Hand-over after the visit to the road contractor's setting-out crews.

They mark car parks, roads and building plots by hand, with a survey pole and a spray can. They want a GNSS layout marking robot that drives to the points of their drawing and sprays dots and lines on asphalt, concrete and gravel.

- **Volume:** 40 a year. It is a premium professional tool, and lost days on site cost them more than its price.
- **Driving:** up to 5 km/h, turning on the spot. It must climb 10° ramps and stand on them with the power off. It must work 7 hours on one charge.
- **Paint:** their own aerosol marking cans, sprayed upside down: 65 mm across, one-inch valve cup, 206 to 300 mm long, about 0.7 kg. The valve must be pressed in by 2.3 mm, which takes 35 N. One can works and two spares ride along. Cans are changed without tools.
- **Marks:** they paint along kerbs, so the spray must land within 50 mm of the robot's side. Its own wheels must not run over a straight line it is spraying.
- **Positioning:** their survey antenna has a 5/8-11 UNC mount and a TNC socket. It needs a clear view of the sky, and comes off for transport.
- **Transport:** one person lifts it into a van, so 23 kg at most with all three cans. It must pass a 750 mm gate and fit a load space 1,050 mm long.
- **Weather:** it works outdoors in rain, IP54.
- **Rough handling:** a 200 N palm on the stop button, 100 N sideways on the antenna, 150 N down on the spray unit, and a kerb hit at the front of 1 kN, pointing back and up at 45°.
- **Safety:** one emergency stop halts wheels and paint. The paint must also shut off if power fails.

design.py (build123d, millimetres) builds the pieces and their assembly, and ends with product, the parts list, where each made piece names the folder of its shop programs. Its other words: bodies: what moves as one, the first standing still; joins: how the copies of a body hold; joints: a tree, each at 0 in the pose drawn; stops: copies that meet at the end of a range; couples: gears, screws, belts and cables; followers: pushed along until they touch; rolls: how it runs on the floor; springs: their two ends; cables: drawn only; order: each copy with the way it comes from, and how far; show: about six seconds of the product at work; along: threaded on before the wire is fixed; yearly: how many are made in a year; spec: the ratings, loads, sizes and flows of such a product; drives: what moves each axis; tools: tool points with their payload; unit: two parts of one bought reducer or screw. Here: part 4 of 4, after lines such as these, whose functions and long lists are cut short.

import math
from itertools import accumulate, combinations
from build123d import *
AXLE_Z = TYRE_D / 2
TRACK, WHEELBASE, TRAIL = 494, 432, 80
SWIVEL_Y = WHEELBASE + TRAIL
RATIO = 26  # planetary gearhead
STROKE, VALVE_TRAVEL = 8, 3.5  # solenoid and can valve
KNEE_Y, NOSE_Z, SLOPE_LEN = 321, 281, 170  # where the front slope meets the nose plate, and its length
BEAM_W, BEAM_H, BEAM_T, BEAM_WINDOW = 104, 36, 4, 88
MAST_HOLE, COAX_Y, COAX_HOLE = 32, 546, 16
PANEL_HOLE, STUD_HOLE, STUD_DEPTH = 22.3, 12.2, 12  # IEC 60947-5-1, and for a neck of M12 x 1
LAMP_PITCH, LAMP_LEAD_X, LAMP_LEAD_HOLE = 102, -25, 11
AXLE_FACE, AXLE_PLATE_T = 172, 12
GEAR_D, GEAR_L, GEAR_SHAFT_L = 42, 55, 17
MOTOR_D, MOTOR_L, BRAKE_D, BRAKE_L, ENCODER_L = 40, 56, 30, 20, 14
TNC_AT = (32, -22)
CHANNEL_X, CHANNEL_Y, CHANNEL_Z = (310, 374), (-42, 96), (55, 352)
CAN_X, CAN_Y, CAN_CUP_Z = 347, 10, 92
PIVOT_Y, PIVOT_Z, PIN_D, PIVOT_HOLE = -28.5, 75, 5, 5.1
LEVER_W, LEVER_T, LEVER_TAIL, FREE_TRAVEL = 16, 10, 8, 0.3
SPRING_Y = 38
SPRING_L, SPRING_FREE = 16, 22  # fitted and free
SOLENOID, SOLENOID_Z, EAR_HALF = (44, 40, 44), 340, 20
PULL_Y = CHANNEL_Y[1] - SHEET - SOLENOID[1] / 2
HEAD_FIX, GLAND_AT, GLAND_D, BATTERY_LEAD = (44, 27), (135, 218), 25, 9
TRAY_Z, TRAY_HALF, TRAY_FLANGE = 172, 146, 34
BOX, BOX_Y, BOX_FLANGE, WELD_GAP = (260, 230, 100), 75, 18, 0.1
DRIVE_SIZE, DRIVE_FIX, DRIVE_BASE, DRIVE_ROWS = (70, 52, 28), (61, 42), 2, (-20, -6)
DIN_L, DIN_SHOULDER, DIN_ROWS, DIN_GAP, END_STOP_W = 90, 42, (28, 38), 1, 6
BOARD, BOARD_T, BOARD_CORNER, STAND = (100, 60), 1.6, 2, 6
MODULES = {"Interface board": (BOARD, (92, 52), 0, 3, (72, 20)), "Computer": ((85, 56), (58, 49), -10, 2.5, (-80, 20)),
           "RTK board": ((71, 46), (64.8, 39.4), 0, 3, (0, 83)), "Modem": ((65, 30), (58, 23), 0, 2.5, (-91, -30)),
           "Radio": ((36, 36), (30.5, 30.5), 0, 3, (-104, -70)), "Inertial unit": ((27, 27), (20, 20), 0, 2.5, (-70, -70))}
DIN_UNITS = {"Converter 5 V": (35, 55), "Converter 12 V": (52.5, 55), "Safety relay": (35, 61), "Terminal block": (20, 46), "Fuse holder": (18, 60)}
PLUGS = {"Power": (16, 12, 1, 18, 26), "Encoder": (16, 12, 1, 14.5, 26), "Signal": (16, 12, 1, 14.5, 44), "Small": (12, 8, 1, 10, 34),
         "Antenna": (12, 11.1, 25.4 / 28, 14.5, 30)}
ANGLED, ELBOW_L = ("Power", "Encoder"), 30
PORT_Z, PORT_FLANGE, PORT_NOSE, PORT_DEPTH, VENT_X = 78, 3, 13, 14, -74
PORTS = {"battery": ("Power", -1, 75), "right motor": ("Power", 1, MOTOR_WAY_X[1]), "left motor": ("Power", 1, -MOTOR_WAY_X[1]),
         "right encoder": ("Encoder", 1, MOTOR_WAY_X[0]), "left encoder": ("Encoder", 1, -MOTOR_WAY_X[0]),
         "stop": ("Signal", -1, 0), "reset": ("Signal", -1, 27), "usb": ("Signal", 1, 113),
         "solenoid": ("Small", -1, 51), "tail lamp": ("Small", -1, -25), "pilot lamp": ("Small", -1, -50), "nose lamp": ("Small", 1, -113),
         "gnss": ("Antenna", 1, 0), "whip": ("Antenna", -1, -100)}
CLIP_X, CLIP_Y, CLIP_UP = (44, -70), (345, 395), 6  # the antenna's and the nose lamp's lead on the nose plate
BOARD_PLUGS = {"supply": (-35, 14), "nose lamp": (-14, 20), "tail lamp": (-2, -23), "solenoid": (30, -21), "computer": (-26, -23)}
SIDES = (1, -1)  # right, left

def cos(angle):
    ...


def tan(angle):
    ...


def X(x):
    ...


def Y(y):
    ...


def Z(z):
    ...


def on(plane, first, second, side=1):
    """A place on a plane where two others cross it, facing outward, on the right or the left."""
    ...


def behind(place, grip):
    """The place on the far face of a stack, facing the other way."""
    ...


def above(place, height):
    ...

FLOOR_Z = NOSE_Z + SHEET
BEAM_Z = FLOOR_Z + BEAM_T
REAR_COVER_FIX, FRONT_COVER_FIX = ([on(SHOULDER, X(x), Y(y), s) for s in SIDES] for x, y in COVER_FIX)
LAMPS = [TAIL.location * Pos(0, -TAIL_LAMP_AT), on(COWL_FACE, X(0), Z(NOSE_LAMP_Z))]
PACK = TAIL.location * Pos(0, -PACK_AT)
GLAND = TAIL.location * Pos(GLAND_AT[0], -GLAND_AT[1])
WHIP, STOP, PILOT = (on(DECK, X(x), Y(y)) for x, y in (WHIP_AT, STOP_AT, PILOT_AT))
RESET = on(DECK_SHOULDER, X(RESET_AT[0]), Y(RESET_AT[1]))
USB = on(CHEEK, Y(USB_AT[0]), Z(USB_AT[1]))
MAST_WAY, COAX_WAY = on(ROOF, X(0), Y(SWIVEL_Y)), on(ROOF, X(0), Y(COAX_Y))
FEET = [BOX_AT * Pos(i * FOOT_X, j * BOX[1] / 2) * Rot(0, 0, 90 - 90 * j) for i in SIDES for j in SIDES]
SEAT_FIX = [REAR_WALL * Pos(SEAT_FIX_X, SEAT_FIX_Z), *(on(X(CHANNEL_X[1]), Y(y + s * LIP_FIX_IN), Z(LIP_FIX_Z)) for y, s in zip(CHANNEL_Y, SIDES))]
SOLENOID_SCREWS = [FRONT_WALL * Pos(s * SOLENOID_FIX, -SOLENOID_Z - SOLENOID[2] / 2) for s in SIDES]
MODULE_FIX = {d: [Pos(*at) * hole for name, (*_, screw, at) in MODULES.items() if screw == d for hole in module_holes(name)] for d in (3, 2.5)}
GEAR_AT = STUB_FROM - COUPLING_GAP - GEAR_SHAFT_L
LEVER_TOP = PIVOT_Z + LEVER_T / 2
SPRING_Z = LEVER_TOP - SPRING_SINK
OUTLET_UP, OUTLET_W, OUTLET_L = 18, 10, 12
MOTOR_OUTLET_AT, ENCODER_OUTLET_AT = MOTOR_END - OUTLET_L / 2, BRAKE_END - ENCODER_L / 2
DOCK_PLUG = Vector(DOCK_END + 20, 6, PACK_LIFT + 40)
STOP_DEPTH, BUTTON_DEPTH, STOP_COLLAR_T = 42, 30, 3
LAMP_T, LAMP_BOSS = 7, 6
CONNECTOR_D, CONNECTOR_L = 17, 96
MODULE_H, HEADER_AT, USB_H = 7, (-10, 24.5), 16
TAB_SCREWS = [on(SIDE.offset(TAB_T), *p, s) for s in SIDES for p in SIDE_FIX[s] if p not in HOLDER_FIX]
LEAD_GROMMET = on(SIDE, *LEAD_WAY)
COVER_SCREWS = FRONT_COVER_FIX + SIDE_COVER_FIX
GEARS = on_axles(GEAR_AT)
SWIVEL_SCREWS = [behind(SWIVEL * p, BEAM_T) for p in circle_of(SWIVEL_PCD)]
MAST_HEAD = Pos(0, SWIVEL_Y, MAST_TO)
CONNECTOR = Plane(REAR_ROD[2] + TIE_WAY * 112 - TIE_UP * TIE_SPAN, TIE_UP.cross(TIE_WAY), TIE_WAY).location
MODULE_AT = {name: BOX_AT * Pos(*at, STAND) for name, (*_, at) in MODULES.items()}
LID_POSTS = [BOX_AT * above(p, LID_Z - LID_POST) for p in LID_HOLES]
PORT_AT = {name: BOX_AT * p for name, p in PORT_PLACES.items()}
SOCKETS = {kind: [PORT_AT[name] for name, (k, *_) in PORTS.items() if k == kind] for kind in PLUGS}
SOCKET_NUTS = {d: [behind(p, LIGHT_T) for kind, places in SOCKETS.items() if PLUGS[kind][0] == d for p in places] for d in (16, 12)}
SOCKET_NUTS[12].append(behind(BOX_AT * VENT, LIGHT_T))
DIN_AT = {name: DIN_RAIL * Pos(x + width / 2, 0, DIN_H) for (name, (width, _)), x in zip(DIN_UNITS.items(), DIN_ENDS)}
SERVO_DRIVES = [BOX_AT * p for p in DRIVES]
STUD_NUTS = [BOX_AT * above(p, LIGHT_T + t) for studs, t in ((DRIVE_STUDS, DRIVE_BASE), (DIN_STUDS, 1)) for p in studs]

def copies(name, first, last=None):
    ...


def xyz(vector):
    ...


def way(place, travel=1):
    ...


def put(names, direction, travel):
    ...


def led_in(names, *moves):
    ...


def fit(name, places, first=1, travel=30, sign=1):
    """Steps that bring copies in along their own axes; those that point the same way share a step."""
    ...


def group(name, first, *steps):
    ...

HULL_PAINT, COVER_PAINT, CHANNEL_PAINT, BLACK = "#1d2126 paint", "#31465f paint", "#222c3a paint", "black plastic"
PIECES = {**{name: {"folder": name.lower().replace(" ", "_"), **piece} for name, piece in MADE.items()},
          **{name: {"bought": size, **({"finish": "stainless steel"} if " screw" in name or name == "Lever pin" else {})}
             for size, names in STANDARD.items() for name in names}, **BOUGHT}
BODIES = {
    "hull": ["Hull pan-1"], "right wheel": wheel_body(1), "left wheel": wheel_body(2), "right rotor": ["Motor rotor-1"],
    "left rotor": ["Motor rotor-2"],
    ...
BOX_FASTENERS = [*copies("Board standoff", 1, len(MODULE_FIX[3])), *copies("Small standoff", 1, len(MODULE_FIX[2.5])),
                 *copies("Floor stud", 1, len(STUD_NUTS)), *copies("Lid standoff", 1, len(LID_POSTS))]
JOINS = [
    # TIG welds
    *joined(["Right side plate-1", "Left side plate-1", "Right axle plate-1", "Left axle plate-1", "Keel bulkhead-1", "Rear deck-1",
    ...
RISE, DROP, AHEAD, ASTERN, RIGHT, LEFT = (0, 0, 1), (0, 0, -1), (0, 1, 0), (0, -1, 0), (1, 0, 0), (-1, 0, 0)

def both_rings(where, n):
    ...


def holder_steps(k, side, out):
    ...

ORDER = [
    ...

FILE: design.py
    # the box is wired, tested and shut on the bench; in the hull it is only screwed down and plugged in
    group("box", "Electronics box-1", put(BOX_FASTENERS, DROP, 20), *(put(f"Box foot-{k}", xyz(Plane(p).y_dir), 30) for k, p in enumerate(FEET, 1)),
          put(["Mounting rail-1", *copies("Servo drive", 1, 2), "Thermal pad-1"], RISE, 110),
          put(copies("Stud nut, thread lock", 1, len(STUD_NUTS)), RISE, 110), put([f"{n}-1" for n in MODULES], RISE, 110),
          put(copies("Board screw, thread lock", 1, len(MODULE_FIX[3])) + copies("Small screw, thread lock", 1, len(MODULE_FIX[2.5])), RISE, 110),
          put([f"{n}-1" for n in DIN_UNITS], RISE, 110), put(copies("Rail end stop", 1, 2), RISE, 110),
          *(step for kind, places in SOCKETS.items() for step in fit(f"{kind} socket", places)), put("Box vent-1", ASTERN, 30),
          *(led_in(f"{name}-{k}", way(nut, 14), (0, 0, 40)) for name, d in (("Socket nut", 16), ("Small socket nut", 12))
            for k, nut in enumerate(SOCKET_NUTS[d], 1)),
          group("lid", "Box lid-1", put("Lid gasket-1", DROP, 20)), put("@lid", RISE, 30),
          put(copies("Lid screw, thread lock", 1, len(LID_POSTS)), RISE, 30)),
    led_in("@box", (0, 0, 60), (0, 10, 0), (0, 0, 240)), put(copies("Box screw, thread lock", 1, 4), RISE, 300),
    *(led_in(f"{kind} plug-{k}", way(place, BOX_FLANGE), (0, 0, 70), way(place, -100), (0, 0, 140))
      for kind, places in SOCKETS.items() for k, place in enumerate(places, 1)),
    # the caster; axle nut and stem nut are tightened to 25 N m, as they clamp aluminium spacers
    group("swivel", "Swivel housing-1", put(both_rings("Swivel", 1), DROP, 30), put("Swivel circlip-1", DROP, 20)),
    put("@swivel", RISE, 180), *fit("Swivel screw, thread lock", SWIVEL_SCREWS),
    group("nose wheel", "Nose hub-1", put(both_rings("Nose", 1), LEFT, 30), put("Nose spacer-1", RIGHT, 60), put(both_rings("Nose", 2), RIGHT, 30),
          put(["Rim-3", "Tyre-3"], RIGHT, 90), put(copies("Wheel screw, thread lock", 9, 12), RIGHT, 60),
          put("Axle spacer-1", RIGHT, 30), put("Axle spacer-2", LEFT, 30)),
    group("caster", "Fork crown-1", put("Fork leg-1", RIGHT, 20), put("Fork leg-2", LEFT, 20), put("Fork stem-1", RISE, 30),
          put("@nose wheel", DROP, 200),
          put("Axle washer-2", LEFT, 20), put("Axle bolt-1", LEFT, 150), put("Axle washer-1", RIGHT, 40), put("Axle nut-1", RIGHT, 40)),
    put("@caster", DROP, 110), put("Swivel spacer-1", RISE, 150), put(both_rings("Swivel", 2), RISE, 110),
    put("Stem washer-1", RISE, 110), put("Stem nut-1", RISE, 110), put("Mast socket-1", RISE, 100),
    put(copies("Socket screw, thread lock", 1, 4), RISE, 100),
    # spare holders and the spray unit
    group("rod frame", "Rear rod-1", put(copies("Rod strap", 1, 2), RIGHT, 20), put("Front rod-1", AHEAD, 60),
          put([*copies("Rod tab", 1, 2), "Rod foot-1"], LEFT, 20)),
    put("@rod frame", RIGHT, 160), put("Rod tab-3", LEFT, 30), *fit("Tab screw, thread lock", TAB_SCREWS),
    *holder_steps(1, "Right", RIGHT), *holder_steps(2, "Left", LEFT),
    group("trigger", "Nozzle seat-1", put("Return spring-1", DROP, 40), put("Trigger lever-1", DROP, 40), put("Lever pin-1", RIGHT, 50)),
    put("Can channel-1", RIGHT, 40), put(copies("Channel screw, thread lock", 1, 4), RIGHT, 80), put("@trigger", DROP, 50),
    *fit("Seat screw", SEAT_FIX),
    put(["Solenoid-1", "Solenoid plunger-1"], RISE, 70), *fit("Solenoid screw, thread lock", SOLENOID_SCREWS),
    put("Pull rod, thread lock-1", DROP, 300), put("Stroke nut-1", DROP, 30),
    put("Spray connector-1", (0.75, -0.65, 0), 60), {"put": copies("Cable tie", 1, 2), "in_place": "tied"},
    # cover, mast and cans
    group("cover", "Cover-1", put("Cover gasket-1", DROP, 20), put(["Mast grommet-1", "Antenna cable grommet-1"], way(MAST_WAY), 20)),
    put("@cover", RISE, 500),
    *fit("Cover screw, thread lock", COVER_SCREWS, travel=20), *fit("Rear cover screw, thread lock", REAR_COVER_FIX, travel=20),
    group("mast", "Mast tube-1", put("Mast plug-1", DROP, 40), put("Mast plug-2", RISE, 40)), put("@mast", RISE, 260),
    put(["GNSS antenna base-1", "GNSS antenna bumper-1", "GNSS antenna radome-1"], RISE, 50),
    led_in(["Working can-1", "Nozzle-1"], (0, 0, 40), (80, 0, 0)),
    group("retainer", "Can retainer-1", put("Retainer nut-1", AHEAD, 20), put("Can pad-1", DROP, 30), put("Pad screw-1", RISE, 30)),
    put("@retainer", RISE, 160), put("Star knob-1", ASTERN, 30),
    put(["Orange can-1", "Orange can collar-1", "Orange can cap-1"], RISE, 200), put(["Yellow can-1", "Yellow can cap-1"], RISE, 200),
]


# ---------------------------------------------------------------- cables
def lead(d, *corners, finish="black rubber"):
    """A cable along a line of corners, with bends of a little over three diameters' radius."""
    points = [c.position if isinstance(c, Location) else Vector(c) for c in corners]
    through, r = [(points[0], points[1] - points[0])], 3.3 * d
    for before, at, after in zip(points, points[1:], points[2:]):
        come, go = (at - before).normalized(), (after - at).normalized()
        half = come.get_angle(go) / 2
        middle = [(at + (go - come).normalized() * r * (1 / cos(half) - 1), come + go)] if half > 25 else []
        through += [(at - come * r * tan(half), come), *middle, (at + go * r * tan(half), go)]
    through.append((points[-1], points[-1] - points[-2]))
    return {"d": d, "finish": finish, "through": [["hull", xyz(p), xyz(v.normalized())] for p, v in through]}


def out_of(place, length):
    return place, above(place, length)


def into(place, length):
    return above(place, length), place


def terminal(unit, x, row):
    """Rows 1 and 2 are on the front shoulder of a rail unit, -1 and -2 on the rear one."""
    return DIN_AT[unit] * Pos(x, math.copysign(DIN_ROWS[abs(row) - 1], row), DIN_SHOULDER)


def drive_plug(k, x, row):
    """On the right (0) or left (1) servo drive, so far outward of its middle; row 0 is the rear strip."""
    return SERVO_DRIVES[k] * Pos(SIDES[k] * x, DRIVE_ROWS[row], DRIVE_SIZE[2])


def module_plug(name, end, y=0):
    return MODULE_AT[name] * Pos(end * (MODULES[name][0][0] / 2 - 4), y, MODULE_H)


def header_plug(x):
    return MODULE_AT["Computer"] * Pos(HEADER_AT[0] + x, HEADER_AT[1], MODULE_H)


def usb_plug(y):
    """The corners of a lead from the computer's USB stack to where it turns up, behind its plug."""
    socket = MODULE_AT["Computer"] * on(X(MODULES["Computer"][0][0] / 2), Y(y), Z(BOARD_T + USB_H / 2))
    return out_of(socket, 46)


def board_plug(name):
    return MODULE_AT["Interface board"] * Pos(*BOARD_PLUGS[name], BOARD_T)


def rising(plug, level):
    """From a plug in the box straight up to this height over the tray."""
    corners = list(plug) if isinstance(plug, tuple) else [plug]
    return [*corners, Vector(corners[-1].position.X, corners[-1].position.Y, TRAY_Z + level)]


def hoop(d, start, end, level, finish="grey plastic"):
    return lead(d, *rising(start, level), *rising(end, level)[::-1], finish=finish)


def from_wall(d, port, inward, plug, level, finish="grey plastic", aside=0):
    """From the back of a socket so far into the box, and on to a plug."""
    return lead(d, *out_of(behind(PORT_AT[port], PORT_DEPTH) * Pos(aside, 0), inward), *rising(plug, level)[::-1], finish=finish)


def plug_end(port):
    """Where the lead leaves the plug that is on this socket."""
    kind = PORTS[port][0]
    end = above(PORT_AT[port], PLUGS[kind][-1])
    return end * Pos(ELBOW_L, 0) * Rot(0, 90, 0) if kind in ANGLED else end


def motor_lead(d, k, port, station):
    """From an outlet on gearmotor k along the keel, and up through the tray."""
    outlet, end = (GEARS[k] * Pos(0, OUTLET_UP, station)).position, plug_end(port).position
    return lead(d, outlet + (0, OUTLET_W / 2, 0), outlet + (0, 40, 0), (end.X, end.Y - 70, outlet.Z), (end.X, end.Y, outlet.Z), end)


def clipped(k):
    """Up the front slope, through both clips of lead k, and over the nose beam."""
    x, z = CLIP_X[k], FLOOR_Z + CLIP_UP
    return (x, KNEE_Y - 12, z), (x, CLIP_Y[1] + 16, z), (x, SWIVEL_Y - BEAM_W / 2 - 8, FLOOR_Z + BEAM_H + 8)


LAMP_BACKS = [behind(lamp * Pos(LAMP_LEAD_X, 0), LAMP_BOSS) for lamp in LAMPS]
SOLENOID_PLUG = Plane((CAN_X + SOLENOID[0] / 2 + 8, PULL_Y + 14, SOLENOID_Z + SOLENOID[2] / 2), z_dir=AHEAD).location
RED, YELLOW, PURPLE = "red plastic", "yellow plastic", "purple plastic"

# 36 V, 16 A: battery with its own protection and key switch > fuse > terminal block > both servo drives (5 A, 15 A peak).
# Each drive feeds its motor (3 A, 8 A peak) and its brake through one lead, and reads Hall sensors and encoder through another;
# the drives take their orders over CAN. A brake lifts at 0.25 A, and its drive then holds it at half the voltage (2.3 W).
# 12 V, 5 A, from a converter on one fused way, 3.6 A at the most: safety relay (0.2 A), pilot lamp, and the interface board with two lamps
# (0.2 A each, fused at 0.5 A) and the solenoid (3 A for 60 ms, then 1 A; fused at 3.5 A, with a thermal cut-out in its coil).
# 5 V, 6 A, from a converter on the second: the computer, and by its own leads the RTK board, modem, radio, inertial unit and USB port.
# Stop: both contacts of the stop button, and the reset button, go to the safety relay. Two of its four contacts open the two STO channels of
# both drives; the third opens the brakes' 36 V feed, which comes from the third fused way and not from the drives' bus, so that a coasting
# motor can't keep them lifted; the fourth opens the solenoid's supply, and the trigger's spring lets the paint valve shut.
# Each cable carries all cores of its circuit and is drawn to one terminal; the small plugs inside the box are left out
CABLES = [
    # from the box's sockets: battery, motors and encoders
    lead(BATTERY_LEAD, PACK * Pos(DOCK_PLUG), PACK * Pos(DOCK_PLUG + (30, 0, 0)), GLAND * Pos(DOCK_PLUG.X + 30 - GLAND_AT[0], 0, DOCK_PLUG.Z),
         above(GLAND, DOCK_PLUG.Z), above(GLAND, -24), *into(plug_end("battery"), GLAND_AT[0] - PORTS["battery"][2] - ELBOW_L)),
    *(motor_lead(d, k, f"{side} {part}", at) for k, side in enumerate(("right", "left"))
      for d, part, at in ((6, "motor", MOTOR_OUTLET_AT), (5, "encoder", ENCODER_OUTLET_AT))),
    # buttons, solenoid, lamps and USB port
    lead(5, *out_of(behind(STOP, STOP_DEPTH - STOP_COLLAR_T), 30), *into(plug_end("stop"), 24), finish=YELLOW),
    lead(4, *out_of(behind(RESET, BUTTON_DEPTH), 70), *into(plug_end("reset"), 22)),
    lead(4.5, *out_of(plug_end("solenoid"), 20), (100, -150, 296), above(LEAD_GROMMET, -30), above(LEAD_GROMMET, 11),
         *into(behind(CONNECTOR, CONNECTOR_L / 2), 26)),
    lead(4.5, *out_of(above(CONNECTOR, CONNECTOR_L / 2), 10), (290, -30, 304), (294, 0, 336), (300, CHANNEL_Y[1] + 16, 346),
         *into(SOLENOID_PLUG, 26)),
    lead(4, *out_of(plug_end("tail lamp"), 24), *into(LAMP_BACKS[0], 26)),
    lead(3, *out_of(plug_end("pilot lamp"), 24), *into(behind(PILOT, STUD_DEPTH), 30)),
    lead(4, *out_of(plug_end("nose lamp"), 30), *clipped(1), (CLIP_X[1], SWIVEL_Y + 40, 330), *into(LAMP_BACKS[1], 24)),
    lead(4.5, *out_of(plug_end("usb"), 24), (70, 330, 340), *into(behind(USB, BUTTON_DEPTH), 50)),
    # antennas
    lead(5, *out_of(plug_end("gnss"), 34), *clipped(0), (40, COAX_Y + 4, 372), above(COAX_WAY, -45), above(COAX_WAY, 25),
         (10, COAX_Y - 6, 520), (22, SWIVEL_Y + 8, 620), *into(behind(MAST_HEAD * Pos(TNC_AT), 22), 24)),
    lead(4, *out_of(plug_end("whip"), 24), (-70, -100, 310), *into(behind(WHIP, STUD_DEPTH), 40)),
    # in the box: the supplies
    from_wall(3.5, "battery", 12, terminal("Fuse holder", 0, -1), 58, RED, aside=3),
    from_wall(3.5, "battery", 14, terminal("Terminal block", 0, -1), 62, BLACK, aside=-3),
    hoop(3.5, terminal("Fuse holder", 4, 1), terminal("Terminal block", 0, 1), 64, RED),
    hoop(4.5, terminal("Terminal block", 0, 2), drive_plug(0, 9, 0), 68, RED),
    hoop(4.5, terminal("Terminal block", -6, 2), drive_plug(1, -18, 0), 66, RED),
    hoop(3, terminal("Terminal block", -6, 1), terminal("Converter 12 V", 18, 2), 62, RED),
    hoop(3, terminal("Terminal block", -6, -1), terminal("Converter 5 V", 12, -2), 70, RED),
    hoop(3, terminal("Converter 12 V", 12, 1), terminal("Safety relay", -12, 1), 62),
    hoop(4, terminal("Safety relay", -6, 2), board_plug("supply"), 72),
    hoop(3.5, terminal("Converter 5 V", -12, 2), header_plug(-20), 64),
    # the stop circuit: the buttons, the brakes' feed, and to each drive that feed with both STO channels
    from_wall(3, "stop", 20, terminal("Safety relay", -12, -1), 58, YELLOW),
    from_wall(3, "reset", 18, terminal("Safety relay", -12, -2), 56, YELLOW),
    hoop(2.5, terminal("Terminal block", 0, -2), terminal("Safety relay", 12, -2), 60, RED),
    hoop(3.5, terminal("Safety relay", 6, 2), drive_plug(0, 0, 0), 72, YELLOW),
    hoop(3.5, terminal("Safety relay", -12, 2), drive_plug(1, -9, 0), 64, YELLOW),
    # motors, encoders, solenoid and lamps
    from_wall(4.5, "right motor", 10, drive_plug(0, 0, 1), 56), from_wall(4, "right encoder", 10, drive_plug(0, -18, 1), 56),
    from_wall(4.5, "left motor", 12, drive_plug(1, 0, 1), 56), from_wall(4, "left encoder", 10, drive_plug(1, -9, 1), 58),
    from_wall(3, "solenoid", 10, board_plug("solenoid"), 66), from_wall(2.5, "pilot lamp", 14, terminal("Converter 12 V", -18, -2), 58),
    from_wall(2.5, "nose lamp", 10, board_plug("nose lamp"), 56), from_wall(2.5, "tail lamp", 20, board_plug("tail lamp"), 60),
    # the computer's own leads: CAN, three from its header and three from its USB sockets
    hoop(3, header_plug(-10), drive_plug(1, 9, 0), 40, PURPLE), hoop(3, drive_plug(1, -18, 1), drive_plug(0, -18, 0), 40, PURPLE),
    hoop(3, header_plug(20), board_plug("computer"), 26), hoop(3, header_plug(0), module_plug("Radio", 1, 4), 24),
    hoop(3, header_plug(10), module_plug("Inertial unit", -1), 24), hoop(3, usb_plug(-18), module_plug("RTK board", 1, -8), 36),
    hoop(3, usb_plug(18), module_plug("Modem", 1, 4), 38), from_wall(4, "usb", 10, usb_plug(0), 56),
    # coaxial leads; the modem shares the whip by the radio's diplexer
    from_wall(2.5, "gnss", 10, module_plug("RTK board", 1, 8), 56, BLACK), from_wall(2.5, "whip", 10, module_plug("Radio", 1, -4), 58, BLACK),
    hoop(2, module_plug("Modem", -1, -4), module_plug("Radio", -1, 4), 26, BLACK),
]

product = {
    "name": "GNSS layout marking robot",
    "yearly": 40,
    "pieces": PIECES,
    "bodies": BODIES,
    "joins": JOINS,
    "joints": [
        *({"name": f"{side} {part}", "type": "hinge", "on": "hull", "moves": f"{side} {part}", "at": [s * x, 0, AXLE_Z], "axis": [-1, 0, 0]}
          for side, s in zip(("right", "left"), SIDES)
          for part, x in (("wheel", TRACK / 2), ("rotor", AXLE_FACE + GEAR_AT - GEAR_L - MOTOR_L / 2))),
        {"name": "swivel", "type": "hinge", "on": "hull", "moves": "fork", "at": [0, SWIVEL_Y, BEAM_Z], "axis": [0, 0, 1]},
        {"name": "nose wheel", "type": "hinge", "on": "fork", "moves": "nose wheel", "at": [0, WHEELBASE, AXLE_Z], "axis": [-1, 0, 0]},
        {"name": "trigger", "type": "slide", "on": "hull", "moves": "plunger", "at": [CAN_X, PULL_Y, SOLENOID_Z], "axis": [0, 0, 1],
         "range": [0, STROKE]},
        {"name": "lever", "type": "hinge", "on": "hull", "moves": "lever", "at": [CAN_X, PIVOT_Y, PIVOT_Z], "axis": [1, 0, 0], "range": [0, 5.4]},
        {"name": "valve", "type": "slide", "on": "hull", "moves": "nozzle", "at": [CAN_X, CAN_Y, CAN_CUP_Z], "axis": [0, 0, 1],
         "range": [0, VALVE_TRAVEL]},
    ],
    "stops": [{"joint": "trigger", "at": at, "between": ["Solenoid plunger-1", "Solenoid-1"]} for at in (0, STROKE)],
    "couples": [{"follows": f"{side} rotor", "drive": f"{side} wheel", "ratio": RATIO, "between": [f"Motor rotor-{k}", f"Gearhead output-{k}"],
                 "unit": True}
                for k, side in enumerate(("right", "left"), 1)],
    "followers": [{"joint": "lever", "between": ["Trigger lever-1", "Stroke nut-1"], "toward": -1},
                  {"joint": "valve", "between": ["Nozzle-1", "Trigger lever-1"], "toward": -1}],
    "springs": [{"copy": "Return spring-1", "from": ["hull", [CAN_X, SPRING_Y, SPRING_Z + SPRING_L]], "to": ["lever", [CAN_X, SPRING_Y, SPRING_Z]]}],
    "rolls": {"along": [0, 1, 0], "wheels": [["right wheel", "Tyre-1"], ["left wheel", "Tyre-2"], ["nose wheel", "Tyre-3"]]},
    # 0.21 N m x 26 x 0.8 at the wheel, where the brake holds 10 N m; 612 degrees a second is 5 km/h
    "drives": [*({"joint": f"{side} wheel", "by": [f"Motor stator-{k}", f"Motor rotor-{k}"], "rated": 4.3, "peak": 10, "speed": 612, "brake": True}
                 for k, side in enumerate(("right", "left"), 1)),
               # the pull-in force where the load begins, at a gap of 7, with the coil at 80 C and at 20 C; closed, it holds with 4 W.
               {"joint": "trigger", "by": ["Solenoid-1", "Solenoid plunger-1"], "rated": 22, "peak": 32, "speed": 150, "brake": False}],
    "tools": [{"on": "Nozzle-1", "at": [CAN_X, CAN_Y, LEVER_TOP + FREE_TRAVEL - 16], "payload_kg": 0.7}],
    "cables": CABLES,
    "order": ORDER,
    "show": [{"move": {"roll": 300}, "seconds": 1}, {"move": {"trigger": STROKE}, "seconds": 0.3}, {"move": {"trigger": 0}, "seconds": 0.3},
             {"move": {"roll": 600}, "seconds": 1}, {"move": {"trigger": STROKE}, "seconds": 0.3}, {"move": {"roll": 900}, "seconds": 1},
             {"move": {"trigger": 0}, "seconds": 0.3},
             {"move": {"roll": 900 - 2 * TRAIL, "swivel": 180}, "seconds": 0.7}, {"move": {"roll": -2 * TRAIL}, "seconds": 1.3},
             {"move": {"roll": 0, "swivel": 360}, "seconds": 0.7}],
    "spec": {"grams": 21000 + 1700, "size": [900, 630, None], "volts": 36, "watts": 60, "run_hours": 7, "use": "vehicle, outdoor",
             # box, plugs, gearmotors, solenoid, buttons and lamps are each sealed; what rain gets into the hull leaves by the keel's drains
             "ip": 54,
             "flows": [{"of": "paint", "bar": 4, "in": [CAN_X, CAN_Y, CAN_CUP_Z + 2], "out": [CAN_X, CAN_Y, LEVER_TOP - 15], "bore": 1}],
             "work": [{"drive": "trigger", "by": "motor", "out": "valve", "travel": 2.3, "newtons": 35, "rated": 22}],
             # a palm on the stop button, a hand on the mast and on the channel, and a kerb under the nose wheel
             "loads": [{"on": "Emergency stop button-1", "newtons": 200, "way": way(STOP, -1)},
                       {"on": "GNSS antenna base-1", "newtons": 100, "way": [1, 0, 0]},
                       {"on": "Can channel-1", "newtons": 150, "way": [0, 0, -1]},
                       {"on": "Tyre-3", "newtons": 1000, "way": [0, -0.7, 0.7]}]},
}
